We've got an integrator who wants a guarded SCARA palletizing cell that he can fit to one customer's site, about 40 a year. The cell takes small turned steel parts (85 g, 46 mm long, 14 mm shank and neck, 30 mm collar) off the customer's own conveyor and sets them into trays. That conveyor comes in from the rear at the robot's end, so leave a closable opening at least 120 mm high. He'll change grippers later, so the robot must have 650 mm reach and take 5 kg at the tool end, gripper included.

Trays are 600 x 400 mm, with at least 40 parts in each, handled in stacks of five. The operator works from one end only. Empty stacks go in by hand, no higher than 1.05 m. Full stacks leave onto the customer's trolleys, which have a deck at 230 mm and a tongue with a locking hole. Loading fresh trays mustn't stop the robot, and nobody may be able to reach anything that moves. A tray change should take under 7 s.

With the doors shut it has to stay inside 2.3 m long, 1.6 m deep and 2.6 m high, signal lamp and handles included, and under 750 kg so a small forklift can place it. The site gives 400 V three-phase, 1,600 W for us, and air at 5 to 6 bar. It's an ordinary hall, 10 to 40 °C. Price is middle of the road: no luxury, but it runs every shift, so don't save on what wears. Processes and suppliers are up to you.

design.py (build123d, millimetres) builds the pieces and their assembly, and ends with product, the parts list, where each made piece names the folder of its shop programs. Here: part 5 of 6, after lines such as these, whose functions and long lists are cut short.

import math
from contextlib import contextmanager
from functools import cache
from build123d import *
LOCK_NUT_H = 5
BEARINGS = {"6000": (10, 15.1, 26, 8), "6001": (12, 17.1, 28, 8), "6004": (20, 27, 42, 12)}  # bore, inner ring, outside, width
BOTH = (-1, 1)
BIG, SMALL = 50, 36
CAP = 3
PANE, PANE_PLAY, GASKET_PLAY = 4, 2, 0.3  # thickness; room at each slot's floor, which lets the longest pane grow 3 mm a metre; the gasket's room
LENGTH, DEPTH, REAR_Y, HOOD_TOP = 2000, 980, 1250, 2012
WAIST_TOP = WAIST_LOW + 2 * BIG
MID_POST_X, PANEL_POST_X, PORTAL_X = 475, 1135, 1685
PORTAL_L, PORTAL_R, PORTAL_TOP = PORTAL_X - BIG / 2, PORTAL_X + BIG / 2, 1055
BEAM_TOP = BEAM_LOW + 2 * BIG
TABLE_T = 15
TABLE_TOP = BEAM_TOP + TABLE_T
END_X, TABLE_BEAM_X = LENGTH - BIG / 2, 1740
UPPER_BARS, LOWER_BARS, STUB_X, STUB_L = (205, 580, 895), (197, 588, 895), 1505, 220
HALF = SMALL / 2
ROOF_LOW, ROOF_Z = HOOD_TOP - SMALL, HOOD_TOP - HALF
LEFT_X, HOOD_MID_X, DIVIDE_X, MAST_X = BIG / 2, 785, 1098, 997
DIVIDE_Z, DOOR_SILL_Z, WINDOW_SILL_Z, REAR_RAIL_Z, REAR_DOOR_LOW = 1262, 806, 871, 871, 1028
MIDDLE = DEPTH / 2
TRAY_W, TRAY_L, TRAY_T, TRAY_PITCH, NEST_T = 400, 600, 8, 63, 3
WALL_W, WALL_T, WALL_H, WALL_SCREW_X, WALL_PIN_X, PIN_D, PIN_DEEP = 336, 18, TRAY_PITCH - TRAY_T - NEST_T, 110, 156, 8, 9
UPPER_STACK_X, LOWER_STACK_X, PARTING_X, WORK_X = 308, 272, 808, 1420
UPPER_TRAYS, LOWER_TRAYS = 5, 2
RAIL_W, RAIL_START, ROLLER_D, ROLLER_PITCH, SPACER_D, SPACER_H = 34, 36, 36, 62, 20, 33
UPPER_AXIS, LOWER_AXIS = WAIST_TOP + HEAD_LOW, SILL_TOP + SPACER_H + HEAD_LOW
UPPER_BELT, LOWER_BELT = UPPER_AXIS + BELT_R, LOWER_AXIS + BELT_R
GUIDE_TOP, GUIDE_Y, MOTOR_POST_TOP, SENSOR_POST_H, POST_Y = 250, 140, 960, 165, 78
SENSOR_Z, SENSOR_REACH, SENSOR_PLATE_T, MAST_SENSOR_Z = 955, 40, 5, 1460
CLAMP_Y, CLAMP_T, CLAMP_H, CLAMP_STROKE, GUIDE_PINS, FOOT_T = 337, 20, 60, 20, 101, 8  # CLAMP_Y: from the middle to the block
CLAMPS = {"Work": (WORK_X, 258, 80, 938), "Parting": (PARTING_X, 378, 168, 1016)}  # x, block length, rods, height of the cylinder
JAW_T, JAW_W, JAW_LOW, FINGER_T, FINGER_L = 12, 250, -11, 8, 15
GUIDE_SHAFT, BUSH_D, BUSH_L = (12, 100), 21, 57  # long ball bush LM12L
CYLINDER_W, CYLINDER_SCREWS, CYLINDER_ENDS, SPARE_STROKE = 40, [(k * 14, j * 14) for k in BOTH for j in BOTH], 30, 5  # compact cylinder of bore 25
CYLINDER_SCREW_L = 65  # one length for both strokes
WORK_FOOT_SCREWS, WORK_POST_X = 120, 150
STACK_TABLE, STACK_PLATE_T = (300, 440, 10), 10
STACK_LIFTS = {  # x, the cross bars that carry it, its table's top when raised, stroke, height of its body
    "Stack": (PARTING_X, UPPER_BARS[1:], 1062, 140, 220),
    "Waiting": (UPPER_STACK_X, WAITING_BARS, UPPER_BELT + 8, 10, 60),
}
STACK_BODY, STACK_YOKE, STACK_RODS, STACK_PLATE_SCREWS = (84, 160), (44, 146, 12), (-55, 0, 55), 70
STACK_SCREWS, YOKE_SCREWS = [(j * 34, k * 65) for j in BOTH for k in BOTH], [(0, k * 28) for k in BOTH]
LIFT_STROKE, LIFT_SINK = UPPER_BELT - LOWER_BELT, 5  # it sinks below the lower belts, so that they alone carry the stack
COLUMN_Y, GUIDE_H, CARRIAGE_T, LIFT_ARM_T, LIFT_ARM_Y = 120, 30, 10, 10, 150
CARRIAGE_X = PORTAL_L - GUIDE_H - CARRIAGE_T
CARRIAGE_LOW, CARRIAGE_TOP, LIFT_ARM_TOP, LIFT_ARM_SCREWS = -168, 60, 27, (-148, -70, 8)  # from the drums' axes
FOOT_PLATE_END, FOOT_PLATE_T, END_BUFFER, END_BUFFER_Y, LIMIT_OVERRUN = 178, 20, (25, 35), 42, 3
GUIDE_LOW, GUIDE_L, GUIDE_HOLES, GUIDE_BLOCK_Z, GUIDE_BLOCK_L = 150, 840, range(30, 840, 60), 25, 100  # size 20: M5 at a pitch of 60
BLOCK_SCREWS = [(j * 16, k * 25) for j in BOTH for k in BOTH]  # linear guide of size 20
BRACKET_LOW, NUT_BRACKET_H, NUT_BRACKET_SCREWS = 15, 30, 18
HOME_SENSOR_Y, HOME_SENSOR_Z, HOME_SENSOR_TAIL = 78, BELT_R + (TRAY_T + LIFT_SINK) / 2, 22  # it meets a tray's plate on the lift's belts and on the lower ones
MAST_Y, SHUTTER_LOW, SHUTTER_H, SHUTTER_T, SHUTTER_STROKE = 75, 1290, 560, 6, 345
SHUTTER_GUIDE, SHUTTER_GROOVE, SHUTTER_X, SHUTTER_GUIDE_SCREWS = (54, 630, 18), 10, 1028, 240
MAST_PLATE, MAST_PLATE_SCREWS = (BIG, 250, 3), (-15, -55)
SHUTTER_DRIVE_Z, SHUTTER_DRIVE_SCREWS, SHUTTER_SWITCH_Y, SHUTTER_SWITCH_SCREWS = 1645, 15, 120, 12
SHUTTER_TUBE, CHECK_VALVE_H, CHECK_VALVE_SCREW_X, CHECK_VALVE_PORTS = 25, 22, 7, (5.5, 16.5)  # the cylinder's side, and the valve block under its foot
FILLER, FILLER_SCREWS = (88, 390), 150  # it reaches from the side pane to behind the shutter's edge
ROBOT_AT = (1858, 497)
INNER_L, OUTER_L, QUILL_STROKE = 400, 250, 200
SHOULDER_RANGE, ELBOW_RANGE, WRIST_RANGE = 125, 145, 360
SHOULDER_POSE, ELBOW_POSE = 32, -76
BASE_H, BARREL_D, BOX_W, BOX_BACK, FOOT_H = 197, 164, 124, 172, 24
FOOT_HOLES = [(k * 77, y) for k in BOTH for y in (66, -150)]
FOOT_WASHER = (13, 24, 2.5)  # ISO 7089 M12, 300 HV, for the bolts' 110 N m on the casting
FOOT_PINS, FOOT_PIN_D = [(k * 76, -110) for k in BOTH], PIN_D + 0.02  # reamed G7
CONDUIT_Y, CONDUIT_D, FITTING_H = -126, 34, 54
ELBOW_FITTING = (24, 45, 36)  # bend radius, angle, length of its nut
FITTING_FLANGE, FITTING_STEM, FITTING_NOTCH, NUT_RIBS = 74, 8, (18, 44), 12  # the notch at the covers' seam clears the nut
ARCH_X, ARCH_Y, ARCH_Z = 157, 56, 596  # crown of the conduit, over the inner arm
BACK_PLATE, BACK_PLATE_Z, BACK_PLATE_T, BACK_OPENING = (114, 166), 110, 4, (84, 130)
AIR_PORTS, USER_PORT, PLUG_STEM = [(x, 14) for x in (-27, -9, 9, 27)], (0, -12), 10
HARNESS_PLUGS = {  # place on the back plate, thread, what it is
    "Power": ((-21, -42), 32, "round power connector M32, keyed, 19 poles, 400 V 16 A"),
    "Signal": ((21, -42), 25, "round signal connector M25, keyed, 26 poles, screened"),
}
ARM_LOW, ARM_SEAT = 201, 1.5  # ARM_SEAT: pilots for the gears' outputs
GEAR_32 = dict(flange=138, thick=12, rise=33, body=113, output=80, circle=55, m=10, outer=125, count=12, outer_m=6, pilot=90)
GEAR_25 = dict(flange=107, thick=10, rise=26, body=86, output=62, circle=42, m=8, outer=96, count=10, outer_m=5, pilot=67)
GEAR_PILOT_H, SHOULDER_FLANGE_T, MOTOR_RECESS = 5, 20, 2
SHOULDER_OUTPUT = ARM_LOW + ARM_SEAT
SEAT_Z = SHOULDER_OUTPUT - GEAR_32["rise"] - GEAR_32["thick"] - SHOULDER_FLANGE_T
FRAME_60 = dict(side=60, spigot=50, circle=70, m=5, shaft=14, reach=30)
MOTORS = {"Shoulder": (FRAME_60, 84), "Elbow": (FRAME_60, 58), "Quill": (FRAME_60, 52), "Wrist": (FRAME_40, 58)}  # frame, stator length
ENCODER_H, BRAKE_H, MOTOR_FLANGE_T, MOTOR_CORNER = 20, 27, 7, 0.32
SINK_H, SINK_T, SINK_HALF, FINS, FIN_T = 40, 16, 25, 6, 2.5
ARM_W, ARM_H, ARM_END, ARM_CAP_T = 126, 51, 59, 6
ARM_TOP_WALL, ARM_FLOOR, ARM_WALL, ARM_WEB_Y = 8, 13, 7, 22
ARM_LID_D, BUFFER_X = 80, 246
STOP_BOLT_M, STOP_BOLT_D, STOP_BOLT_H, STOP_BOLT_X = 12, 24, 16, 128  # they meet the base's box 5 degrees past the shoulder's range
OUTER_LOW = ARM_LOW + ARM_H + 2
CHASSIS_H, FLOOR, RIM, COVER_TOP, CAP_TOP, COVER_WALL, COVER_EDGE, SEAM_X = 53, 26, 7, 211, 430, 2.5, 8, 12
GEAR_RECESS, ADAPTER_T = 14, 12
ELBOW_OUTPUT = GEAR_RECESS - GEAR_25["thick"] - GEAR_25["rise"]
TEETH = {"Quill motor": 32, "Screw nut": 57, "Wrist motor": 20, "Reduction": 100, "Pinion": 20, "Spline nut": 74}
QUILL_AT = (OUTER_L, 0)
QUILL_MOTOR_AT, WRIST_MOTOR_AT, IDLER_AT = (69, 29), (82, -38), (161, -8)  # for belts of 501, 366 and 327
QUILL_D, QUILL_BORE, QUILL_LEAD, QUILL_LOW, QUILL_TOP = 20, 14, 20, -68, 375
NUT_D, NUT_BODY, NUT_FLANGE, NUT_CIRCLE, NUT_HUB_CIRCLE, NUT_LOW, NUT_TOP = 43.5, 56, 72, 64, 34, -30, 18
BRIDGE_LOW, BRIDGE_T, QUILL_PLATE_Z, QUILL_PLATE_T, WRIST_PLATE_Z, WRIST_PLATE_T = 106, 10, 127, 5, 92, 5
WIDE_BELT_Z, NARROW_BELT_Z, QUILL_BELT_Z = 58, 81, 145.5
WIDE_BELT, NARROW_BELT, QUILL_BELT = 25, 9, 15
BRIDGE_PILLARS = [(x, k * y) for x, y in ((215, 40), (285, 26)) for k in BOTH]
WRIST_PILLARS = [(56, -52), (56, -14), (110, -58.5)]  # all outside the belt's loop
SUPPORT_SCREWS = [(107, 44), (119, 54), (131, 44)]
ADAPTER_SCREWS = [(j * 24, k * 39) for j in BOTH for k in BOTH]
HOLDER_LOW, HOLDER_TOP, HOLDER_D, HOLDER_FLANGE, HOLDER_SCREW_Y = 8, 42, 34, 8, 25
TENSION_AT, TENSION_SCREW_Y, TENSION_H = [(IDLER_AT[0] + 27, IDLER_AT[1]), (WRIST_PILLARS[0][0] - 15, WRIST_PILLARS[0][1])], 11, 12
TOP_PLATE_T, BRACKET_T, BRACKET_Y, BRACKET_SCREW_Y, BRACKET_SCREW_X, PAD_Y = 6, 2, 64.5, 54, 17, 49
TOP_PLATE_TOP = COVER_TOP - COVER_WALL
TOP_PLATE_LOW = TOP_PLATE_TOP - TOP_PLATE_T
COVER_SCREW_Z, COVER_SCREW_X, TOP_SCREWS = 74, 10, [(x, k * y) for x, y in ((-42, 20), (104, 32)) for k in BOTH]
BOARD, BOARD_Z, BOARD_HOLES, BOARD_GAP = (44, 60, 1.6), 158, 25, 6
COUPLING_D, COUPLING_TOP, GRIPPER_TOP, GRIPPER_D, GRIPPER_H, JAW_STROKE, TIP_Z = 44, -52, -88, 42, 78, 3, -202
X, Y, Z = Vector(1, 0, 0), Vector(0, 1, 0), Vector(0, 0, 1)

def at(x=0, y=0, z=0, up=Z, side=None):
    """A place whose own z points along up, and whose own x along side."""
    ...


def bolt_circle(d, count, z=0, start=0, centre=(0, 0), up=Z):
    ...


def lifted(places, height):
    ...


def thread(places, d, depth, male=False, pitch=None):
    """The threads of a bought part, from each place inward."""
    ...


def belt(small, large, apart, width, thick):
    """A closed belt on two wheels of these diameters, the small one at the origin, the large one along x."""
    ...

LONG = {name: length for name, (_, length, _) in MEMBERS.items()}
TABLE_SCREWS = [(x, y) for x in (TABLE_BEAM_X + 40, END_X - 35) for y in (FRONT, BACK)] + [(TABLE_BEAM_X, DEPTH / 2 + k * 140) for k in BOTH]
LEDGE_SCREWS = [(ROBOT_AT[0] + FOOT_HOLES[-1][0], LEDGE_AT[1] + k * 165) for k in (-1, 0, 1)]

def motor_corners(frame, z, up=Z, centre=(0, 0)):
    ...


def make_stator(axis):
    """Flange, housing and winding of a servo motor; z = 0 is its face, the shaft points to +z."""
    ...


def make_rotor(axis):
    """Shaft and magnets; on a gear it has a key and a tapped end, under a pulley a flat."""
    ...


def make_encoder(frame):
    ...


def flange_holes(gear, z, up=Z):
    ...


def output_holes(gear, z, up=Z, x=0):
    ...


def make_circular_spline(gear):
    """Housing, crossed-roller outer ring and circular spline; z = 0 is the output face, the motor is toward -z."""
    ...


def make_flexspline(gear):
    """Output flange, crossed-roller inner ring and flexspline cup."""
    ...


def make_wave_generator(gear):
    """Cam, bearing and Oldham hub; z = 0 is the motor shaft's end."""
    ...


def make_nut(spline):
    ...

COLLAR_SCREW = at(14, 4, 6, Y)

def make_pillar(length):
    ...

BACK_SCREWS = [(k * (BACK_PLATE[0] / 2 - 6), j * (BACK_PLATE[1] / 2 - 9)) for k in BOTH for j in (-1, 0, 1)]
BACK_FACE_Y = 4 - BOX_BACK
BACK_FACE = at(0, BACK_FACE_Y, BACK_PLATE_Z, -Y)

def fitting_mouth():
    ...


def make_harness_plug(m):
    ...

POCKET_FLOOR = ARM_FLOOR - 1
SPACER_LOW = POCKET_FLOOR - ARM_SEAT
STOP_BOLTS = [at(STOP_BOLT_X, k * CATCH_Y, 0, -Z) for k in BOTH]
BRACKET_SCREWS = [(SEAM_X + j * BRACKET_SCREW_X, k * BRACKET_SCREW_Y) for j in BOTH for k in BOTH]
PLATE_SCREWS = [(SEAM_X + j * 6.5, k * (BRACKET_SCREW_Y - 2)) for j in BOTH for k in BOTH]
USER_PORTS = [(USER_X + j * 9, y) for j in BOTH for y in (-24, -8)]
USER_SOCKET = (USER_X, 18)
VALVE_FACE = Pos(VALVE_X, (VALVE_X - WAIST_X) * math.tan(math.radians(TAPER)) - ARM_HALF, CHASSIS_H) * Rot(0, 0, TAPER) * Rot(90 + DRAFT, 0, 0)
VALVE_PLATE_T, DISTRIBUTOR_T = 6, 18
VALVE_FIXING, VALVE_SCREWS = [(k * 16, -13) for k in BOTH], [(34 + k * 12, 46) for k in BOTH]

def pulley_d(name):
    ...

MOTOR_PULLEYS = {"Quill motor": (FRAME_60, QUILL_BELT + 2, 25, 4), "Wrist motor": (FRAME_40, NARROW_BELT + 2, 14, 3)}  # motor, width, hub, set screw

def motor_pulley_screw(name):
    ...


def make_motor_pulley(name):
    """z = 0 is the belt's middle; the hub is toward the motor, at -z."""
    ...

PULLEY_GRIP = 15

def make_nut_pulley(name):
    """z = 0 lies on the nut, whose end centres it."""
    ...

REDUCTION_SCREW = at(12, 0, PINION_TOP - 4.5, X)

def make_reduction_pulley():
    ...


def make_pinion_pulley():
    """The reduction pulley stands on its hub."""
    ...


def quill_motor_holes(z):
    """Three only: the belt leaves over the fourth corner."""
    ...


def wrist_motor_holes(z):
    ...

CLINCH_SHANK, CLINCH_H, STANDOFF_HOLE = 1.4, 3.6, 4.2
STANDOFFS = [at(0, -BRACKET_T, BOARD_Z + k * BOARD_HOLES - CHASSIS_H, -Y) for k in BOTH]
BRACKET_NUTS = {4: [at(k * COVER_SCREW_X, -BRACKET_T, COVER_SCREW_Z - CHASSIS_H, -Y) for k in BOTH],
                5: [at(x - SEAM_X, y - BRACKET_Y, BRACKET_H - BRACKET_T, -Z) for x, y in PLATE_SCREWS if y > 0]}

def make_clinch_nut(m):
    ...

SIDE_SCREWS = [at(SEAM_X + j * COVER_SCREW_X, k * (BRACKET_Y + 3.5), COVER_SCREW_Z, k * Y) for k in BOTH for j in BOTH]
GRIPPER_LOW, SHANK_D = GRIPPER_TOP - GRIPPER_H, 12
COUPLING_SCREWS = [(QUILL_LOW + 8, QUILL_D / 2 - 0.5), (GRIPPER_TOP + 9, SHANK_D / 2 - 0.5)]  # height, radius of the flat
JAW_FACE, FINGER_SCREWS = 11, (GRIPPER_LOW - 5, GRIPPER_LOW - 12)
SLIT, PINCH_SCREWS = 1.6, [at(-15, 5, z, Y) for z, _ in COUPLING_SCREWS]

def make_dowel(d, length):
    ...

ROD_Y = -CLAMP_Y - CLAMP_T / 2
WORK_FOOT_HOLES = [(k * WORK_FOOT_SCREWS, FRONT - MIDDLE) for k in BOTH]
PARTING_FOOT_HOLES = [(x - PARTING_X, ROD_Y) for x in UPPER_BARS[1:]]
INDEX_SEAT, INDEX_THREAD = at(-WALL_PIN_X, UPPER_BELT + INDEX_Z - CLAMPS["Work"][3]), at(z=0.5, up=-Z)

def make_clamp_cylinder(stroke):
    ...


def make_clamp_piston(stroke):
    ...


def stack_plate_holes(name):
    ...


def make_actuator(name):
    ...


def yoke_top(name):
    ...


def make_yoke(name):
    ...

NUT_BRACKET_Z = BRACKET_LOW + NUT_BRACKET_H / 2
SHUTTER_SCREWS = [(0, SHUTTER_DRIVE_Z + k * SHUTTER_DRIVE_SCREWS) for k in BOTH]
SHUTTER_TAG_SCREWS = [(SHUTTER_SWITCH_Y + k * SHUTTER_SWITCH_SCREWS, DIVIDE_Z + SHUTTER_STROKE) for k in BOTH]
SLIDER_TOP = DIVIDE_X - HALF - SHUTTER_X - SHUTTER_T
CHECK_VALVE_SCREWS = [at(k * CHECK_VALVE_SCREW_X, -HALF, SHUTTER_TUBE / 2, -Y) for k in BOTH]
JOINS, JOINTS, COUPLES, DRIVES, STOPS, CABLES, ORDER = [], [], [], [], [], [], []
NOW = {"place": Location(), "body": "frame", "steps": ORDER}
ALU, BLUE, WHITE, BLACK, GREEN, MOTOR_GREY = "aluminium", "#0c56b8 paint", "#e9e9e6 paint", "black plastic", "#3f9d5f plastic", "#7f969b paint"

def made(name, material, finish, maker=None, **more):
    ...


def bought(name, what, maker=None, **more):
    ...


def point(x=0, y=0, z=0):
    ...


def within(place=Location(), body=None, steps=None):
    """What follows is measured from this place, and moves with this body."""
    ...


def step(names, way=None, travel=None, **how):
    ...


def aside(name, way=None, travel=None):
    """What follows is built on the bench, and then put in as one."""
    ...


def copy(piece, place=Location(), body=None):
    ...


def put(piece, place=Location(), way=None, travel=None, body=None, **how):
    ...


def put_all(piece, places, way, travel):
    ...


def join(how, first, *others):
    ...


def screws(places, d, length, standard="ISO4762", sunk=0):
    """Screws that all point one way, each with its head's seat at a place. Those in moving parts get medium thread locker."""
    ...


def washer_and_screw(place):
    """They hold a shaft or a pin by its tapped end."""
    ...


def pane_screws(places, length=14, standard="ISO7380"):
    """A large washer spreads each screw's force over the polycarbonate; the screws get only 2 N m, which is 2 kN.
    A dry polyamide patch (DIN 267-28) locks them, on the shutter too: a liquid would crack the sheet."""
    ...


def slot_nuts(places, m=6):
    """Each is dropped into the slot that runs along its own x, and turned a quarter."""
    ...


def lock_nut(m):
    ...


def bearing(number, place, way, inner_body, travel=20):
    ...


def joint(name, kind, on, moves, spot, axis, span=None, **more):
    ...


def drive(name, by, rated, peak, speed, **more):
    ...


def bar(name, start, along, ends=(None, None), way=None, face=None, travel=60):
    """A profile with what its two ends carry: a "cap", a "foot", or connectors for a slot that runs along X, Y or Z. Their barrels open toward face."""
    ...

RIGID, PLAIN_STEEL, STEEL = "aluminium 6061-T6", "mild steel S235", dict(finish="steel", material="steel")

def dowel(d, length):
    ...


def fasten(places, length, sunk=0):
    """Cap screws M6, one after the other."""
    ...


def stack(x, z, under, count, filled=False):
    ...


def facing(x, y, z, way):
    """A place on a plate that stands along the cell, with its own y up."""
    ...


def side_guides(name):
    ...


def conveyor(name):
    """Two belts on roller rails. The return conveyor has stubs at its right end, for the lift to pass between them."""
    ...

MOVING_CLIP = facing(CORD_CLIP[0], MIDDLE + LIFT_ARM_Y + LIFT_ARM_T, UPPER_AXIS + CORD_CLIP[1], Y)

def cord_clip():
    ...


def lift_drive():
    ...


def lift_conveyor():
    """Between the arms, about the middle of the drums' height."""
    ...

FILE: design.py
def tray_lift():
    """Its belts take an empty tray in between the work clamps; it brings the lower stack up under the full one, and takes both down."""
    with within(at(PORTAL_X)):
        lift_drive()
    what = "linear guide of size 20, 840 long, with one long block"
    for k in BOTH:
        with within(facing(PORTAL_L, MIDDLE + k * COLUMN_Y, GUIDE_LOW, -X)):
            holes = [at(0, y, 0, Z, Y) for y in (*GUIDE_HOLES[::2], GUIDE_HOLES[-1])]
            slot_nuts(holes, 5)
            slide = bought("Guide block", what, **STEEL, grams=450, threads=thread([at(x, y, GUIDE_H) for x, y in BLOCK_SCREWS], 5, 9))
            rail, block_on = copy(bought("Guide rail", what, **STEEL, grams=1950)), copy(slide, at(0, UPPER_AXIS + GUIDE_BLOCK_Z - GUIDE_LOW), "lift")
            step([rail, block_on], Z, 20)
            screws(lifted(holes[:-2], 9), 5, 16, sunk=24)
            screws(lifted(holes[-2:], 9), 5, 16, sunk=24)
            NOW["steps"][-1]["aside"] = {block_on: [0, 0, -200]}  # the block is run down for the top two
    for z in (UPPER_AXIS + GUIDE_BLOCK_Z + GUIDE_BLOCK_L / 2 + LIMIT_OVERRUN, LOWER_AXIS - LIFT_SINK + GUIDE_BLOCK_Z - GUIDE_BLOCK_L / 2 - LIMIT_OVERRUN):
        with within(facing(PORTAL_X, MIDDLE - COLUMN_Y - BIG / 2, z, -Y)):
            slot_nuts([at(side=Y)])
            put(bought("Limit switch", "inductive limit sensor 24 V, flat, 5 mm range, normally closed", finish=BLACK, material="PBT-GF30", grams=30), way=Z, travel=20)
            screws([at(z=12)], 6, 20)
    with within(at(0, MIDDLE, UPPER_AXIS), "lift"):
        plate = facing(CARRIAGE_X + CARRIAGE_T, 0, 0, -X)
        with within(plate), aside("carriage", Z, 40):
            put(made("Lift carriage", RIGID, ALU))
            # The lift moves only while it sees a tray's plate within 1.5 of the carriage, or while it is known to be empty
            home = bought("Home sensor", "inductive sensor 24 V, M8 x 1, flush, 2 mm range on all metals, with lock nut", finish="nickel", material="brass", grams=15, threads=thread([at()], 8, CARRIAGE_T - 0.5, True, 1))
            put(home, at(-HOME_SENSOR_Y, HOME_SENSOR_Z, 0, -Z), -Z, 15)
        screws([plate * at(k * COLUMN_Y + x, GUIDE_BLOCK_Z + y, CARRIAGE_T) for k in BOTH for x, y in BLOCK_SCREWS], 5, 16, "ISO10642")
        screws([plate * at(k * NUT_BRACKET_SCREWS, NUT_BRACKET_Z, CARRIAGE_T) for k in BOTH], 6, 20, "ISO10642")
        with aside("lift conveyor", -X, 40):
            lift_conveyor()
        screws([plate * at(k * (LIFT_ARM_Y + LIFT_ARM_T / 2), y, 0, -Z) for k in BOTH for y in LIFT_ARM_SCREWS], 5, 20)
        with within(Pos(0, -MIDDLE, -UPPER_AXIS) * MOVING_CLIP):
            cord_clip()
        joint("lift", "slide", "frame", "lift", (PORTAL_L - GUIDE_H / 2, -COLUMN_Y, GUIDE_BLOCK_Z), Z, (-LIFT_STROKE - LIFT_SINK, 0), after={"front work clamp": -CLAMP_STROKE, "rear work clamp": -CLAMP_STROKE})


def sensor(place):
    """A light sensor on a plate, at a profile's upright slot."""
    with within(place):
        slot_nuts([at(side=Y)])
        with aside("sensor", Z, 50):
            put(made("Sensor plate", "aluminium 5052-H32", ALU))
            put(bought("Sensor", "diffuse light sensor 24 V, M16, with plug", finish="nickel", material="brass", grams=40, threads=thread([at()], 16, 8, True)), at(SENSOR_REACH, 0, SENSOR_PLATE_T), Z, 45)
        screws([at(z=SENSOR_PLATE_T)], 6, 12)


CLAMP_PORTS = {}


def clamp_foot(name, k):
    """One of a pair; the front one, k = 1, is drawn, the rear one is turned about the tray's middle."""
    x, _, rods, _ = CLAMPS[name]
    feet = [at(u, v) for u, v in WORK_FOOT_HOLES] if name == "Work" else [at(k * u, v, 0, Z, Y) for u, v in PARTING_FOOT_HOLES]
    with within(at(x, MIDDLE, WAIST_TOP, Z, k * X)):
        slot_nuts(feet)
        with aside("clamp foot", -Y, 40):
            put(made(name + " clamp foot", PLAIN_STEEL, "zinc steel"))
            put_all(made(name + " clamp rod", "steel C45", "steel"), [at(j * rods, ROD_Y, FOOT_T) for j in BOTH], Z, 10)
            screws([at(j * rods, ROD_Y, 0, -Z) for j in BOTH], 6, 20, "ISO10642")
            if name == "Work" and k > 0:
                bar("Work sensor post", (-WORK_POST_X, POST_Y - MIDDLE, FOOT_T), Z, way=Z)
                screws([at(-WORK_POST_X, POST_Y - MIDDLE, 0, -Z)], 8, 20, "ISO10642")
                sensor(facing(-WORK_POST_X, POST_Y - MIDDLE - HALF, UPPER_BELT + TRAY_T / 2 - WAIST_TOP, -Y) * Rot(0, 0, 180))  # it sees the edge of the work tray's plate
        fasten(lifted(feet, FOOT_T), 16)


def tray_clamp(name, side):
    """Block, cylinder and jaw go on the rods of a foot that is already screwed down."""
    (x, _, rods, z), body, k = CLAMPS[name], f"{side} {name.lower()} clamp", 1 if side == "front" else -1
    shut, presses = CLAMP_STROKE if name == "Work" else 0, body == "rear work clamp"
    stroke = CLAMP_STROKE + SPARE_STROKE * presses  # at 3 bar this one presses the tray on the front jaw, which stands at its stroke's end
    with within(at(x, MIDDLE, WAIST_TOP, Z, k * X)):
        face = facing(0, -CLAMP_Y, z - WAIST_TOP, -Y)
        with within(face), aside(body, Z, 40):
            own = put(made(name + " clamp block", RIGID, ALU))
            bush = bought("Guide bush", "long linear ball bush 12 x 21 x 57 with a collar, two rows, 1200 N static", **STEEL, grams=110)
            join("press", own, *put_all(bush, [at(j * GUIDE_PINS) for j in BOTH], Z, 25))
            what, length = f"compact cylinder 25 x {stroke}, 6 bar, with two reed switches", CYLINDER_ENDS + stroke
            CLAMP_PORTS[body] = [point(0, -CYLINDER_W / 2 - 14, CLAMP_T + z) for z in (10, length - 10)]
            parts = [copy(bought(f"Clamp cylinder {stroke}", what, lambda: make_clamp_cylinder(stroke), finish=ALU, material="aluminium", grams=170)),
                     copy(bought(f"Clamp piston {stroke}", what, lambda: make_clamp_piston(stroke), **STEEL, grams=70, threads=thread([at(up=-Z)], 6, 12)), at(z=-shut), body)]
            step(parts, Z, 45)
            screws([at(u, v, CLAMP_T + length) for u, v in CYLINDER_SCREWS], 5, CYLINDER_SCREW_L)
            with within(at(z=-shut), body):
                with aside("jaw", -Z, GUIDE_SHAFT[1]):
                    jaw = put(made("Clamp jaw", RIGID, ALU))
                    shaft = bought("Guide shaft", "linear shaft 12 h6 x 100, induction-hardened to 60 HRC and ground", lambda: make_dowel(*GUIDE_SHAFT), **STEEL, grams=88)
                    join("press", jaw, *put_all(shaft, [at(j * GUIDE_PINS, 0, -JAW_T) for j in BOTH], Z, 15))
                    if name == "Work":
                        pin = bought("Index pin", "hardened locating pin 8 with a collar and a cone nose, tapped M5", **STEEL, grams=10, threads=thread([INDEX_THREAD], 5, 11))
                        put(pin, at(*INDEX_SEAT.position, -Z), -Z, 15)
                        washer_and_screw(INDEX_SEAT)
                screws([at(z=-JAW_T, up=-Z)], 6, 20, "ISO10642")
            joint(body, "slide", "frame", body, (0, 0, CLAMP_T), -Z, (-shut, CLAMP_STROKE - shut))
            drive(body, parts, 150 if presses else 240, 290, 150)
        screws([face * at(j * rods, CLAMP_H / 2, CLAMP_T / 2, Y) for j in BOTH], 6, 70)


def stack_lift(name, what, grams, *rating, **more):
    (x, _, _, stroke, _), top, body = STACK_LIFTS[name], yoke_top(name), name.lower() + " lift"
    with within(at(x, MIDDLE, WAIST_TOP)):
        feet = [at(u, v, 0, Z, Y) for u, v in stack_plate_holes(name)]
        slot_nuts(feet)
        with aside(body, Z, 240):
            parts = [copy(bought(name + " actuator", what, lambda: make_actuator(name), finish=ALU, material="aluminium", grams=grams[0], threads=thread([at(u, v) for u, v in STACK_SCREWS], 6, 14))),
                     copy(bought(name + " yoke", what, lambda: make_yoke(name), **STEEL, grams=grams[1], threads=thread([at(u, v, top) for u, v in YOKE_SCREWS], 8, STACK_YOKE[2])), body=body)]
            step(parts)
            put(made(name + " plate", PLAIN_STEEL, "zinc steel"), way=Z, travel=220)
            screws([at(u, v, STACK_PLATE_T) for u, v in STACK_SCREWS], 6, 20)
        screws(lifted(feet, STACK_PLATE_T), 6, 20)
        with within(at(z=top), body):
            table = put(made("Stack table", RIGID, ALU), way=Z, travel=20)
            screws([at(u, v, STACK_TABLE[2]) for u, v in YOKE_SCREWS], 8, 20, "ISO10642")
        joint(body, "slide", "frame", body, (0, 0, 0), Z, (-stroke, 0))
        drive(body, parts, *rating, **more)
    return table


def upper_level():
    """The waiting stack stands raised off the belts whenever they deliver a tray; it is set down only to run on to the empty parting place."""
    bar("Motor post", (UPPER_BARS[0], POST_Y, WAIST_TOP), Z, (Y, None), Z)
    conveyor("Infeed")
    side_guides("Infeed")
    parting = stack_lift("Stack", "guided electric actuator 24 V, 140 stroke, 1500 N, with brake", (6000, 2400), 1500, 2000, 100, brake=True)
    waiting = stack_lift("Waiting", "guided compact cylinder 50 x 10, 6 bar, with two reed switches", (2200, 1300), 950, 1170, 100)
    for name in CLAMPS:
        for k in (1, -1):
            clamp_foot(name, k)
    bar("Short sensor post", (UPPER_BARS[2], DEPTH - POST_Y, WAIST_TOP), Z, (Y, None), Z, -Y)
    for name in CLAMPS:
        if name == "Work":
            with within(body="lift"):
                stack(WORK_X, UPPER_BELT, ["Carriage belt-1", "Carriage belt-2"], 1, filled=True)
        for side in ("front", "rear"):
            tray_clamp(name, side)
    # A stack is in the parting place when the rear sensor sees its wall, and the wall's end has left the front one
    bar("Sensor post", (UPPER_BARS[1], POST_Y, WAIST_TOP), Z, (Y, None), Z)
    sensor(facing(UPPER_BARS[1], POST_Y - HALF, SENSOR_Z, -Y))
    sensor(facing(UPPER_BARS[2], DEPTH - POST_Y + HALF, SENSOR_Z, Y))
    with within(body="waiting lift"):
        stack(UPPER_STACK_X, STACK_LIFTS["Waiting"][2], [waiting], UPPER_TRAYS)
    with within(body="stack lift"):
        stack(PARTING_X, STACK_LIFTS["Stack"][2], [parting], 1)

def shutter():
    """It comes down between the stacks and the robot; once its switch sees it shut, the end door unlocks and the robot works on.
    When the air is dumped, the check valves stop it where it is, on 1.5 bar of trapped air; open, it hangs in the end lock."""
    what = f"rodless cylinder 16 x {SHUTTER_STROKE}, 6 bar, with a spring-set end lock at the top"
    for k in BOTH:
        y = MIDDLE + k * (MIDDLE - MAST_Y)
        with aside("mast", -X, 40):
            bar("Mast", (MAST_X, y, DIVIDE_Z - HALF), Z, ("cap", None))
            for z in (DIVIDE_Z, ROOF_Z):
                bar("Mast tie", (MAST_X + BIG / 2, y, z), X, (Z, Y), X)
            with within(at(MAST_X, y - k * BIG / 2, SHUTTER_LOW + SHUTTER_GUIDE[1] / 2, -k * Y)):
                holes = [at(0, j * SHUTTER_GUIDE_SCREWS, 0, Z, Y) for j in BOTH]
                slot_nuts(holes)
                put(made("Shutter guide", "acetal (POM)", GREEN), way=Z, travel=20)
                screws(lifted(holes, 8), 6, 16, sunk=10)
            if k > 0:
                sensor(facing(MAST_X, y + BIG / 2, MAST_SENSOR_Z, Y))
                with within(facing(MAST_X, y + BIG / 2, DIVIDE_Z - MAST_PLATE_SCREWS[1], Y)):
                    holes = [at(0, v, 0, Z, Y) for v in MAST_PLATE_SCREWS]
                    slot_nuts(holes)
                    put(made("Mast plate", "aluminium 5052-H32", ALU), way=Z, travel=20)
                    screws(lifted(holes, MAST_PLATE[2]), 6, 10, "ISO7380")
    with within(facing(DIVIDE_X - HALF, MIDDLE, DIVIDE_Z, -X)):
        holes = [at(j * 21) for j in BOTH]
        slot_nuts(holes)
        slider = bought("Shutter slider", what, finish=ALU, material="aluminium", grams=80, threads=thread([at(0, j * SHUTTER_DRIVE_SCREWS, SLIDER_TOP) for j in BOTH], 6, 12))
        tube = bought("Shutter cylinder", what, finish=ALU, material="aluminium", grams=690, threads=thread(CHECK_VALVE_SCREWS, 4, 12))
        units = [copy(tube), copy(slider, at(0, SHUTTER_DRIVE_Z - DIVIDE_Z), "shutter")]
        step(units, Z, 20)
        screws(lifted(holes, 8), 6, 16, sunk=20)
        put(bought("Shutter check valve", "double pilot-operated check valve, 10 bar, flanged, with throttles and manual release, for 6 mm tube", finish=ALU, material="aluminium", grams=55), way=-Y, travel=20)
        screws(lifted(CHECK_VALVE_SCREWS, CHECK_VALVE_H), 4, 30)
        holes = [at(x) for x, _ in SHUTTER_TAG_SCREWS]
        slot_nuts(holes)
        put(bought("Shutter switch", "coded non-contact safety sensor 24 V, two channels, 10 mm range", finish=BLACK, material="PA6-GF30", grams=70), at(SHUTTER_SWITCH_Y), Z, 20)
        screws(lifted(holes, 8), 6, 16, sunk=24)
    with within(facing(SHUTTER_X + SHUTTER_T, MIDDLE, 0, -X), "shutter"):
        put(made("Shutter pane", "PC", "clear"), way=-Y, travel=SHUTTER_H + 60)
        pane_screws([at(x, y, SHUTTER_T) for x, y in SHUTTER_SCREWS])
        tag = bought("Shutter tag", "coded tag for a safety sensor, with two M6 inserts", finish=BLACK, material="PA6-GF30", grams=15, threads=thread([at(k * SHUTTER_SWITCH_SCREWS) for k in BOTH], 6, 8))
        put(tag, at(SHUTTER_SWITCH_Y, DIVIDE_Z + SHUTTER_STROKE), -Z, 20)
        pane_screws([at(x, y, SHUTTER_T) for x, y in SHUTTER_TAG_SCREWS])
    joint("shutter", "slide", "frame", "shutter", (SHUTTER_X + SHUTTER_T / 2, MIDDLE, SHUTTER_DRIVE_Z), Z, (-SHUTTER_STROKE, 0))
    drive("shutter", units, 100, 120, 400, brake=True)


def shutter_fillers():
    """Under each mast a fixed strip shuts the way past the shutter's edge."""
    for y in (MAST_Y, DEPTH - MAST_Y):
        bar("Filler post", (DIVIDE_X, y, WAIST_TOP + CAP), Z, ("cap", Y), -Z, X)
        with within(facing(DIVIDE_X - HALF, y, WAIST_TOP + CAP + LONG["Filler post"] / 2, -X)):
            holes = [at(0, k * FILLER_SCREWS, 0, Z, Y) for k in BOTH]
            slot_nuts(holes)
            put_all(made("Spacer", RIGID, ALU), holes, Z, 10)
            put(made("Shutter filler", "PC", "clear"), at(z=SPACER_H), Z, 20)
            pane_screws(lifted(holes, SPACER_H + PANE), 45, "ISO4762")


BASE = at(*ROBOT_AT, TABLE_TOP)
INNER = BASE * Rot(0, 0, 90 + SHOULDER_POSE)
OUTER = INNER * Pos(INNER_L, 0, OUTER_LOW) * Rot(0, 0, ELBOW_POSE)
SERVOS = {  # name, grams
    "Shoulder": ("AC servo motor 400 W 200 V, 60 frame, 1.27 N m, 6000 rpm, batteryless absolute encoder", 1400),
    "Elbow": ("AC servo motor 200 W 200 V, 60 frame, 0.64 N m, 6000 rpm, batteryless absolute encoder", 960),
    "Quill": ("AC servo motor 200 W 200 V, 60 frame, 0.64 N m, 6000 rpm, 24 V brake, batteryless absolute encoder", 960),
    "Wrist": ("AC servo motor 100 W 200 V, 40 frame, 0.32 N m, 6000 rpm, batteryless absolute encoder", 510),
}
SCREW_SPLINE = "ball screw and spline unit 20 x 20, grade C5, hollow shaft, both nuts in bearings"


def servo(axis, place, on):
    """A motor, put in from behind; its rotor is a body of its own."""
    (frame, length), (what, grams), body = MOTORS[axis], SERVOS[axis], axis.lower() + " rotor"
    flange = thread(motor_corners(frame, 0), 5, MOTOR_FLANGE_T) if axis == "Quill" else []
    end = thread([at(z=frame["reach"])], 5, 12) if axis in ("Shoulder", "Elbow") else []
    with within(place):
        names = [copy(bought(axis + " stator", what, lambda: make_stator(axis), finish="black paint", material="steel", grams=round(0.66 * grams), threads=flange)),
                 copy(bought(axis + " rotor", what, lambda: make_rotor(axis), **STEEL, grams=round(0.26 * grams), threads=end), body=body)]
        if axis == "Quill":
            names.append(copy(bought("Quill brake", what, finish="dark grey paint", material="steel", grams=390), at(z=-length)))
            length += BRAKE_H
        names.append(copy(bought(axis + " encoder", what, lambda: make_encoder(frame), finish=BLACK, material="PBT-GF30", grams=round(0.08 * grams)), at(z=-length)))
        step(names, -Z, 40)
        joint(body, "hinge", on, body, (0, 0, 0), Z)
    return names[:2]


def o_ring():
    return bought("O ring", "ORING 53.7x1.78", material="rubber FKM")


def cool(stator, place):
    """Heat sink on a film of compound, and its band."""
    with within(place):
        sink = put(made("Heat sink", "aluminium 6063-T6", "black anodised aluminium"), at(FRAME_60["side"] / 2, 0, -SINK_H - 14), -Z, 90)
        band = put(bought("Band clamp", "single-use stainless band clip, 10 wide", finish="stainless steel", material="stainless steel", grams=12, flexible=True), at(z=-39), in_place="wound")
    join("clamp", band, stator, sink)


def strain_wave(axis, gear, size, ratio, grams, place, motor_place, clocked):
    """The wave generator goes on the motor's shaft, and the gear is slid over it; the joint faces round its grease get liquid gasket."""
    what = f"strain wave reducer unit size {size}, {ratio}:1, with crossed-roller bearing and lip seal"
    with within(motor_place * Pos(0, 0, FRAME_60["reach"]), axis.lower() + " rotor"):
        wave = put(bought(axis + " wave generator", what, lambda: make_wave_generator(gear), **STEEL, grams=round(0.1 * grams)), way=Z, travel=60)
        screws([at(z=3)], 5, 12, sunk=50)
    with within(place):
        spline = copy(bought(axis + " circular spline", what, lambda: make_circular_spline(gear), **STEEL, grams=round(0.58 * grams)))
        output = bought(axis + " flexspline", what, lambda: make_flexspline(gear), **STEEL, grams=round(0.32 * grams), threads=thread(output_holes(gear, 0), gear["m"], 17))
        flex = copy(output, Rot(0, 0, clocked), "inner arm")
        step([spline, flex], Z, 60)
    COUPLES.append({"follows": axis.lower() + " rotor", "drive": axis.lower(), "ratio": -ratio, "between": [wave, flex], "unit": True})


def panel_fittings(sockets, ports):
    nickel = dict(finish="nickel", material="brass")
    put_all(bought("User socket", "panel socket, 15 poles, keyed, M16", **nickel, grams=25, threads=thread([at()], 16, PLUG_STEM, True)), sockets, Plane(ports[0]).z_dir, 15)
    put_all(bought("Air fitting", "push-in bulkhead fitting for 4 and 6 mm tube", **nickel, grams=9, threads=thread([at()], 10, PLUG_STEM, True)), ports, Plane(ports[0]).z_dir, 15)


def robot_base():
    base = put(made("Base", "aluminium A356", ALU))
    motor_place = at(z=SEAT_Z + MOTOR_RECESS)
    with aside("shoulder drive", Z, 190):
        put(made("Shoulder flange", RIGID, ALU), at(z=SEAT_Z))
        put(o_ring(), motor_place * Pos(0, 0, 0.6), -Z, 10)
        motor = servo("Shoulder", motor_place, "frame")
        screws(motor_corners(FRAME_60, SEAT_Z + MOTOR_RECESS - MOTOR_FLANGE_T, -Z), 5, 14)
        cool(motor[0], motor_place * Rot(0, 0, 90))
        strain_wave("Shoulder", GEAR_32, 32, 80, 3200, at(z=SHOULDER_OUTPUT), motor_place, SHOULDER_POSE)
    screws(flange_holes(GEAR_32, SHOULDER_OUTPUT - GEAR_32["rise"]), 6, 45, sunk=30)
    join("rests", put(made("Base ring", "acetal (POM)", "light grey plastic"), at(z=BASE_H), Z, 20), base)
    put(bought("Base fitting", "conduit fitting M32, straight, with flange", finish=BLACK, material="PA6", grams=60, threads=thread([at()], 32, 12, True)), at(0, CONDUIT_Y, BASE_H), Z, 20)
    with within(BACK_FACE):
        with aside("back plate", Z, 20):
            put(made("Back plate", "aluminium 5052-H32", ALU))
            for name, (spot, m, what) in HARNESS_PLUGS.items():
                plug = bought(name + " plug", what, lambda m=m: make_harness_plug(m), finish="nickel", material="brass", grams=4 * m, threads=thread([at()], m, PLUG_STEM, True))
                put(plug, at(*spot, BACK_PLATE_T), Z, 15)
                put(lock_nut(m), at(*spot, -LOCK_NUT_H), -Z, 10)
            panel_fittings([at(*USER_PORT, BACK_PLATE_T)], [at(x, y, BACK_PLATE_T) for x, y in AIR_PORTS])
            put(lock_nut(16), at(*USER_PORT, -LOCK_NUT_H), -Z, 10)
        screws([at(x, y, BACK_PLATE_T) for x, y in BACK_SCREWS], 4, 10, "ISO7380")
    # The robot's own range; in this cell the controller's safety-rated space limit, over shoulder and elbow together, keeps both arms off the panes.
    joint("shoulder", "hinge", "frame", "inner arm", (0, 0, ARM_LOW), Z, (-SHOULDER_RANGE - SHOULDER_POSE, SHOULDER_RANGE - SHOULDER_POSE))
    drive("shoulder", motor, 80, 280, 450)


def inner_arm():
    with aside("inner arm", Z, 20):
        arm = put(made("Inner arm", "aluminium 6063-T6", ALU))
        for x, way in ((-ARM_END, -X), (INNER_L + ARM_END, X)):
            join("snap", arm, put(made("Arm cap", "PA12", BLUE), at(x, 0, 0, way, Z.cross(way)), way, 20))
        what = "stop bolt M12, class 12.9, head 18 x 16 in a bonded urethane buffer sleeve of 24, 95 Shore A"
        put_all(bought("Stop bolt", what, finish="#c49a62 plastic", material="steel", grams=43, threads=thread([at()], STOP_BOLT_M, ARM_FLOOR, True)), STOP_BOLTS, -Z, 20)
    screws(output_holes(GEAR_32, POCKET_FLOOR), 10, 25, sunk=40)
    join("press", arm, put(bought("Arm lid", "ribbed cover plug for an 80 mm hole", finish="grey plastic", material="TPU", grams=22), at(z=ARM_H), Z, 20))
    put(bought("Buffer", "urethane buffer 24 x 18 on an M8 stud", finish="#c49a62 plastic", material="TPU", grams=14, threads=thread([at()], 8, 8, True)), at(BUFFER_X, 0, ARM_H), Z, 12)
    put(made("Output spacer", "steel C45", "blackened steel"), at(INNER_L, 0, SPACER_LOW), Z, 50)


def timing_pulley(name, width, work, maker, grams, **more):
    material = dict(finish="blackened steel", material="steel") if name == "Pinion" else dict(finish="grey anodised aluminium", material="aluminium")
    return bought(name + " pulley", f"timing pulley HTD 3M, {TEETH[name]} teeth, for a {width} mm belt, {work}", maker, **material, grams=grams, **more)


def motor_pulley_on(name, place):
    (frame, width, hub, m), screw = MOTOR_PULLEYS[name], motor_pulley_screw(name)
    wall = (hub - frame["shaft"]) / 2
    with within(place, name.split()[0].lower() + " rotor"):
        piece = timing_pulley(name, width - 2, f"flanged, bore {frame['shaft']}", lambda: make_motor_pulley(name), {"Quill motor": 32, "Wrist motor": 8}[name], threads=thread([screw], m, wall))
        pulley = put(piece, way=Z, travel=30)
        screws([screw * Pos(0, 0, 2 * m - 2.5 - wall)], m, 2 * m - 2, "ISO4026")
    return pulley


def toothed_belt(name, what, width, z, small, large, follows, drives):
    """small and large: the pulley's name, its copy and its place."""
    (x0, y0), (x1, y1) = small[2], large[2]
    piece = bought(name, what, lambda: belt(pulley_d(small[0]), pulley_d(large[0]), math.hypot(x1 - x0, y1 - y0), width, 1.2), finish="black rubber", material="rubber CR", grams=round(1.2 * width))
    own = put(piece, at(x0, y0, z, Z, Vector(x1 - x0, y1 - y0, 0).normalized()), in_place="wound")
    COUPLES.append({"follows": follows, "drive": drives, "between": [small[1], large[1]], "belt": own})


def rotary_nut(name, z, body):
    """A nut of the quill in its bearing, with its pulley."""
    with within(at(*QUILL_AT, z)):
        housing = copy(bought("Nut housing", SCREW_SPLINE, **STEEL, grams=230))
        nut = copy(bought(name, SCREW_SPLINE, lambda: make_nut(name == "Spline nut"), **STEEL, grams=340, threads=thread(bolt_circle(NUT_HUB_CIRCLE, 4, NUT_TOP, 45), 4, 12)), body=body)
        step([housing, nut], Z, 70)
        screws(bolt_circle(NUT_CIRCLE, 6, 6), 4, 14, sunk=20)
        with within(at(z=NUT_TOP), body):
            width, grams = {"Screw nut": (QUILL_BELT, 95), "Spline nut": (WIDE_BELT, 255)}[name]
            pulley = put(timing_pulley(name, width, "bore 22, with a pilot and four counterbores", lambda: make_nut_pulley(name), grams), way=Z, travel=20)
            screws(bolt_circle(NUT_HUB_CIRCLE, 4, PULLEY_GRIP, 45), 4, 25, sunk=12)
    return nut, (name, pulley, QUILL_AT)


def tensioner(place, length):
    with within(place):
        with aside("tensioner", Z, 30):
            put(made("Tension block", RIGID, ALU))
            screws([at(9 if place.position.Z > FLOOR else 11, 0, 5, X)], 5, 20, "ISO4017")
        screws([at(0, TENSION_SCREW_Y, TENSION_H)], 5, length, sunk=20)


def pillars(spots, top):
    length = top - FLOOR
    piece = bought(f"Pillar {length}", f"steel hexagon spacer M5 x {length}", lambda: make_pillar(length), finish="zinc steel", material="steel", grams=round(0.4 * length),
                   threads=thread([at()], 5, 9, True) + thread([at(z=length)], 5, 16))
    put_all(piece, [at(x, y, FLOOR) for x, y in spots], Z, 40)


def wrist_drive():
    _, output = rotary_nut("Spline nut", FLOOR, "spline nut")
    joint("wrist", "hinge", "outer arm", "spline nut", (*QUILL_AT, FLOOR), Z, (-WRIST_RANGE, WRIST_RANGE))
    with within(at(*IDLER_AT)):
        with aside("pinion holder", Z, 60):
            holder = put(made("Pinion holder", RIGID, ALU))
            lower = bearing("6000", at(z=HOLDER_LOW), Z, "pinion", 40)
            put(made("Bearing spacer", RIGID, ALU), way=Z, travel=40)
            put(made("Inner spacer", "steel C45", "steel"), way=Z, travel=40, body="pinion")
            upper = bearing("6000", at(z=HOLDER_TOP - BEARINGS["6000"][3]), Z, "pinion")
            with within(body="pinion"):
                with aside("pinion", Z, 50):
                    shaft = put(made("Pinion shaft", "steel C45", "blackened steel"))
                    pinion = put(timing_pulley("Pinion", WIDE_BELT, "flanged, bore 10 H7", make_pinion_pulley, 35), way=Z, travel=60)
                    join("press", shaft, pinion)
                washer_and_screw(at(z=HOLDER_LOW, up=-Z))
            join("press", holder, lower[0], upper[0])
            join("press", shaft, lower[1], upper[1])
        screws([at(0, k * HOLDER_SCREW_Y, FLOOR + HOLDER_FLANGE) for k in BOTH], 5, 16, sunk=20)
        joint("pinion", "hinge", "outer arm", "pinion", (0, 0, FLOOR), Z)
    tensioner(at(*TENSION_AT[0], FLOOR), 20)
    toothed_belt("Wide wrist belt", "toothed belt HTD 3M, 327 x 25", WIDE_BELT, WIDE_BELT_Z, ("Pinion", pinion, IDLER_AT), output, "pinion", "wrist")
    with within(at(*IDLER_AT), "pinion"):
        large = put(timing_pulley("Reduction", NARROW_BELT, "bore 10", make_reduction_pulley, 228, threads=thread([REDUCTION_SCREW], 5, 7)), way=Z, travel=30)
        screws(lifted([REDUCTION_SCREW], 0.5), 5, 8, "ISO4026")
    pillars(WRIST_PILLARS, WRIST_PLATE_Z)
    face = WRIST_PLATE_Z + WRIST_PLATE_T
    with aside("wrist motor", Z, 140):
        put(made("Wrist motor plate", "mild steel S235", "zinc steel"), at(z=WRIST_PLATE_Z))
        motor = servo("Wrist", at(*WRIST_MOTOR_AT, face, -Z), "outer arm")
        screws(wrist_motor_holes(face + MOTOR_FLANGE_T), 4, 12)
        small = motor_pulley_on("Wrist motor", at(*WRIST_MOTOR_AT, NARROW_BELT_Z, -Z))
        tensioner(at(*TENSION_AT[1], WRIST_PLATE_Z, -Z, -X), 18)
    screws([at(x, y, face) for x, y in WRIST_PILLARS], 5, 18, sunk=70)
    toothed_belt("Narrow wrist belt", "toothed belt HTD 3M, 366 x 9", NARROW_BELT, NARROW_BELT_Z, ("Wrist motor", small, WRIST_MOTOR_AT), ("Reduction", large, IDLER_AT), "wrist rotor", "pinion")
    drive("wrist", motor, 5.3, 17, 1940)


def quill_drive():
    put_all(made("Bridge pillar", "steel C45", "blackened steel"), [at(x, y, (FLOOR + BRIDGE_LOW) / 2) for x, y in BRIDGE_PILLARS], Z, 40)
    screws([at(x, y, 0, -Z) for x, y in BRIDGE_PILLARS], 5, 35, "ISO10642")
    put(made("Nut bridge", RIGID, ALU), at(z=BRIDGE_LOW), Z, 20)
    screws([at(x, y, BRIDGE_LOW + BRIDGE_T) for x, y in BRIDGE_PILLARS], 5, 16, "ISO10642")
    nut, large = rotary_nut("Screw nut", BRIDGE_LOW + BRIDGE_T, "screw nut")
    joint("screw nut", "hinge", "outer arm", "screw nut", (*QUILL_AT, BRIDGE_LOW), Z)
    put(made("Quill motor support", RIGID, ALU), way=Z, travel=110)
    screws([at(x, y, 14, -Z) for x, y in SUPPORT_SCREWS], 6, 25, sunk=14)
    face = QUILL_PLATE_Z + QUILL_PLATE_T
    with aside("quill motor", Z, 190):
        motor = servo("Quill", at(*QUILL_MOTOR_AT, QUILL_PLATE_Z), "outer arm")
        small = motor_pulley_on("Quill motor", at(*QUILL_MOTOR_AT, QUILL_BELT_Z))
        put(made("Quill motor plate", "mild steel S235", "zinc steel"), at(z=QUILL_PLATE_Z), Z, 40)
        screws(quill_motor_holes(face), 5, 12)
    screws([at(x, y, face) for x, y in SUPPORT_SCREWS], 5, 16, sunk=20)
    toothed_belt("Quill belt", "toothed belt HTD 3M, 501 x 15", QUILL_BELT, QUILL_BELT_Z, ("Quill motor", small, QUILL_MOTOR_AT), large, "quill rotor", "screw nut")
    with within(at(*QUILL_AT), "quill"):
        shaft = put(bought("Quill shaft", SCREW_SPLINE, **STEEL, grams=560), way=Z, travel=260)
        for ring_z, collar_z, way in ((QUILL_TOP - 16, QUILL_TOP - 12, Z), (-13, -25, -Z)):
            join("press", shaft, put(bought("Stop ring", "urethane stop ring 20 x 34 x 4", finish="#c49a62 plastic", material="TPU", grams=3), at(z=ring_z), way, 70))
            with aside("collar", way, 70), within(at(z=collar_z)):
                join("clamp", shaft, put(bought("Stop collar", "slit shaft clamp collar 20 x 36 x 12", **STEEL, grams=60, threads=thread([COLLAR_SCREW * Pos(0, 0, -4.75)], 4, 9))))
                screws([COLLAR_SCREW], 4, 12, sunk=10)
        joint("quill", "slide", "spline nut", "quill", (0, 0, FLOOR), Z, (-QUILL_STROKE, 0))
    COUPLES.append({"follows": "screw nut", "drive": "quill", "ratio": -360 / QUILL_LEAD, "between": [nut, shaft], "unit": True})
    drive("quill", motor, 320, 1000, 1120, brake=True, **{"with": "wrist"})


def gripper():
    what = "pneumatic cylinder with two parallel gripper jaws, 42 round, 6 mm stroke, 40 N at 5 bar"
    with aside("gripper", -Z, 30):
        body = copy(bought("Gripper body", what, finish="#b9b4a8 paint", material="aluminium", grams=260))
        jaw = bought("Gripper jaw", what, **STEEL, grams=15, threads=thread([at(JAW_FACE, 0, z, X) for z in FINGER_SCREWS], 3, 8))
        sides = {"left jaw": Location(), "right jaw": Rot(0, 0, 180)}
        jaws = [copy(jaw, place, name) for name, place in sides.items()]
        step([body, *jaws])
        for (name, place), own in zip(sides.items(), jaws):
            with within(place, name):
                put(made("Finger", "steel C45", "steel"), way=X, travel=20)
                screws([at(JAW_FACE + 4, 0, z, X) for z in FINGER_SCREWS], 3, 10)
                joint(name, "slide", "quill", name, (7, 0, GRIPPER_LOW + 6), X, (0, JAW_STROKE))
                drive(name, (body, own), 40, 48, 50)
        coupling = put(made("Tool coupling", RIGID, ALU), way=Z, travel=30)
        screws([at(COUPLING_SCREWS[1][1] + 16, 0, COUPLING_SCREWS[1][0], X)], 6, 16, "ISO4026")
    screws([at(COUPLING_SCREWS[0][1] + 12, 0, COUPLING_SCREWS[0][0], X)], 6, 12, "ISO4026")
    screws(PINCH_SCREWS, 5, 16, sunk=14)
    join("clamp", coupling, body, "Quill shaft-1")


BOARD_PLACE = at(SEAM_X, BRACKET_T - BRACKET_Y, BOARD_Z, Y, -X)


def arm_covers():
    with within(BOARD_PLACE):
        put(made("Junction board", "FR4", "green"), at(z=BOARD_GAP), Z, 20)
        screws([at(0, k * BOARD_HOLES, BOARD_GAP + BOARD[2]) for k in BOTH], 3, 6)
    with aside("connector plate", Z, 30):
        put(made("Connector plate", RIGID, "dark grey anodised aluminium"), at(z=TOP_PLATE_LOW))
        panel_fittings([at(*USER_SOCKET, TOP_PLATE_TOP)], [at(x, y, TOP_PLATE_TOP) for x, y in USER_PORTS])
    screws([at(x, y, TOP_PLATE_TOP) for x, y in PLATE_SCREWS], 5, 12, "ISO10642")
    fitting = bought("Elbow fitting", "conduit fitting M32, 45 degrees, swivelling", finish=BLACK, material="PA6", grams=70, threads=thread([at(z=-COVER_WALL)], 32, FITTING_STEM, True))
    put(fitting, ELBOW_FITTING_PLACE, Z, 20)  # its lines are plugged before the covers go on
    put(made("Front cover", "PA12", WHITE), way=Z, travel=340)
    put(made("Rear cover", "PA12", WHITE), way=-X, travel=100)
    screws(SIDE_SCREWS[:2], 4, 8, "ISO7380")
    screws(SIDE_SCREWS[2:], 4, 8, "ISO7380")
    screws([at(x, y, COVER_TOP) for x, y in TOP_SCREWS], 4, 8, "ISO7380")
    with within(VALVE_FACE):
        put(made("Valve plate", "aluminium 5052-H32", ALU), way=Z, travel=20)
        put(bought("Distributor", "passive distributor box for the tool's lines, four M8 sockets", finish="#b9d6bd plastic", material="PA6-GF30", grams=60), at(z=VALVE_PLATE_T), Z, 20)
        screws([at(x, y, VALVE_PLATE_T + DISTRIBUTOR_T) for x, y in VALVE_FIXING], 4, 30)
        what, (x, y) = "5/2 solenoid valve 24 V 1 W, two coils, M5 ports", VALVE_SCREWS[0]
        coil = bought("Valve coil", what, finish=BLACK, material="PA6-GF30", grams=15)
        step([copy(bought("Valve", what, finish="light grey paint", material="aluminium", grams=70), at(z=VALVE_PLATE_T)), *[copy(coil, at(x + 12 + k * 33, y + 4, VALVE_PLATE_T)) for k in BOTH]], Z, 20)
        screws([at(x, y, VALVE_PLATE_T + 18) for x, y in VALVE_SCREWS], 4, 25)


ELBOW_FITTING_PLACE = at(z=COVER_TOP) * Rot(0, 0, -ELBOW_POSE)


def outer_arm():
    put(made("Chassis", "aluminium A356", BLUE))
    put(made("Elbow adapter", RIGID, ALU), at(z=FLOOR), Z, 40)
    screws([at(x, y, FLOOR + ADAPTER_T) for x, y in ADAPTER_SCREWS], 5, 22, sunk=20)
    face = FLOOR + ADAPTER_T
    put(o_ring(), at(z=face - 0.6), Z, 30)
    motor_place = at(z=face, up=-Z)
    motor = servo("Elbow", motor_place, "outer arm")
    screws(motor_corners(FRAME_60, face + MOTOR_FLANGE_T), 5, 14, sunk=20)
    cool(motor[0], motor_place * Rot(0, 0, 180))
    strain_wave("Elbow", GEAR_25, 25, 50, 1500, at(z=ELBOW_OUTPUT, up=-Z), motor_place, ELBOW_POSE)
    screws(flange_holes(GEAR_25, GEAR_RECESS - GEAR_25["thick"], -Z), 5, 20)
    joint("elbow", "hinge", "inner arm", "outer arm", (0, 0, 0), Z, (-ELBOW_RANGE - ELBOW_POSE, ELBOW_RANGE - ELBOW_POSE))
    drive("elbow", motor, 25, 85, 720)
    for k in BOTH:
        with within(at(SEAM_X, k * BRACKET_Y, CHASSIS_H, Z, k * X)), aside("cover bracket", Z, 20):
            bracket = put(made("Cover bracket", "steel DC01", "zinc steel"))
            for m, places in BRACKET_NUTS.items():
                nut = bought(f"Clinch nut M{m}", f"self-clinching nut M{m}", lambda m=m: make_clinch_nut(m), finish="zinc steel", material="steel", grams=1, threads=thread([at(z=CLINCH_H)], m, CLINCH_H + CLINCH_SHANK))
                join("press", bracket, *put_all(nut, places, Plane(places[0]).z_dir, 20))
            if k < 0:
                standoff = bought("Board standoff", "self-clinching standoff M3 x 6", finish="zinc steel", material="steel", grams=1, threads=thread([at(z=BOARD_GAP)], 3, 5.5))
                join("press", bracket, *put_all(standoff, STANDOFFS, -Y, 20))
    screws([at(x, y, CHASSIS_H + BRACKET_T) for x, y in BRACKET_SCREWS], 4, 10)
    wrist_drive()
    quill_drive()
    arm_covers()
    with within(at(*QUILL_AT), "quill"):
        gripper()


def robot():
    with within(BASE):
        with aside("robot base", Z, 30):
            robot_base()
        seats = [at(x, y, FOOT_H) for x, y in FOOT_HOLES]
        put_all(bought("Foot washer", "ISO7089 M12"), seats, Z, 10)
        screws(lifted(seats, FOOT_WASHER[2]), 12, 45)
    with within(INNER * Pos(0, 0, ARM_LOW), "inner arm"):
        inner_arm()
    with within(OUTER, "outer arm"), aside("outer arm", Z, 50):
        outer_arm()
    with within(INNER, "inner arm"):
        screws(output_holes(GEAR_25, ARM_LOW, -Z, INNER_L), 8, 45)


def table():
    places = [at(x, y, BEAM_TOP, Z, Y if x == TABLE_BEAM_X else X) for x, y in TABLE_SCREWS]
    slot_nuts(places)
    with within(BASE), aside("table", Z, 30):
        plate = put(made("Table plate", RIGID, "polished aluminium"))
        join("press", plate, *put_all(dowel(PIN_D, 24), [at(x, y, -12) for x, y in FOOT_PINS], Z, 15))
    screws(lifted(places, TABLE_T - 7), 6, 16, sunk=8)
    screws([at(x, y, TABLE_TOP - 7) for x, y in LEDGE_SCREWS], 6, 20, sunk=8)


# ======== Cables and air ========
HARNESS, GREY_CABLE, AIR, EARTH = "black rubber", "light grey plastic", "#2a7fc9 plastic", "#8fb52a plastic"
PLUG_END_Y = BACK_FACE_Y - BACK_PLATE_T + PLUG_STEM


def station(body, place, spot, way):
    start = (place * Pos(*spot)).position
    return [body, [round(v, 2) for v in start], [round(v, 4) for v in ((place * Pos(*(Vector(spot) + way))).position - start).normalized()]]


def laid(corners, body="frame", place=Location(), r=30):
    """Straight runs between the corners, and bends of this radius."""
    spots = [Vector(c) for c in corners]
    runs = [b - a for a, b in zip(spots, spots[1:])]
    stations = [station(body, place, spots[0], runs[0])]
    for spot, before, after in zip(spots[1:], runs, runs[1:]):
        reach = min(r * math.tan(math.radians(before.get_angle(after) / 2)), 0.48 * before.length, 0.48 * after.length)
        stations += [station(body, place, spot - before.normalized() * reach, before), station(body, place, spot + after.normalized() * reach, after)]
    return stations + [station(body, place, spots[-1], runs[-1])]


def cable(d, finish, *stretches):
    CABLES.append({"d": d, "finish": finish, "through": [s for stretch in stretches for s in stretch]})

def arch(u=0, v=0):
    """The conduit's line from the base to the outer arm, or a line inside it, u toward the outside of the arch and v to its side."""
    foot, mouth = BASE * Pos(0, CONDUIT_Y) * Rot(0, 0, 83 + SHOULDER_POSE), OUTER * ELBOW_FITTING_PLACE * fitting_mouth()
    return [station("frame", foot, (-u, v, BASE_H + FITTING_H - 20), Z), station("frame", foot, (-u, v, BASE_H + FITTING_H + 10), Z),
            station("inner arm", INNER, (ARCH_X, ARCH_Y + v, ARCH_Z + u), Vector(1, 0, 0)),
            station("outer arm", mouth, (u, v, ELBOW_FITTING[2] + 5), -Z), station("outer arm", mouth, (u, v, ELBOW_FITTING[2] - 20), -Z)]


def through_robot(d, finish, start, lane, inside):
    """From a fitting in the back plate, up the conduit, and along the corners inside the covers."""
    (x, z), (u, v) = start, lane
    rise = (Pos(0, CONDUIT_Y) * Rot(0, 0, 83 + SHOULDER_POSE) * Pos(-u, v)).position
    drop = (ELBOW_FITTING_PLACE * Pos(u, v)).position
    in_base = [(x, PLUG_END_Y, BACK_PLATE_Z + z), (rise.X, rise.Y, BACK_PLATE_Z + z), (rise.X, rise.Y, BASE_H - 10)]
    cable(d, finish, laid(in_base, "frame", BASE, 3 * d), arch(u, v), laid([(drop.X, drop.Y, COVER_TOP + 6), (drop.X, drop.Y, inside[0][2]), *inside], "outer arm", OUTER, 3 * d))
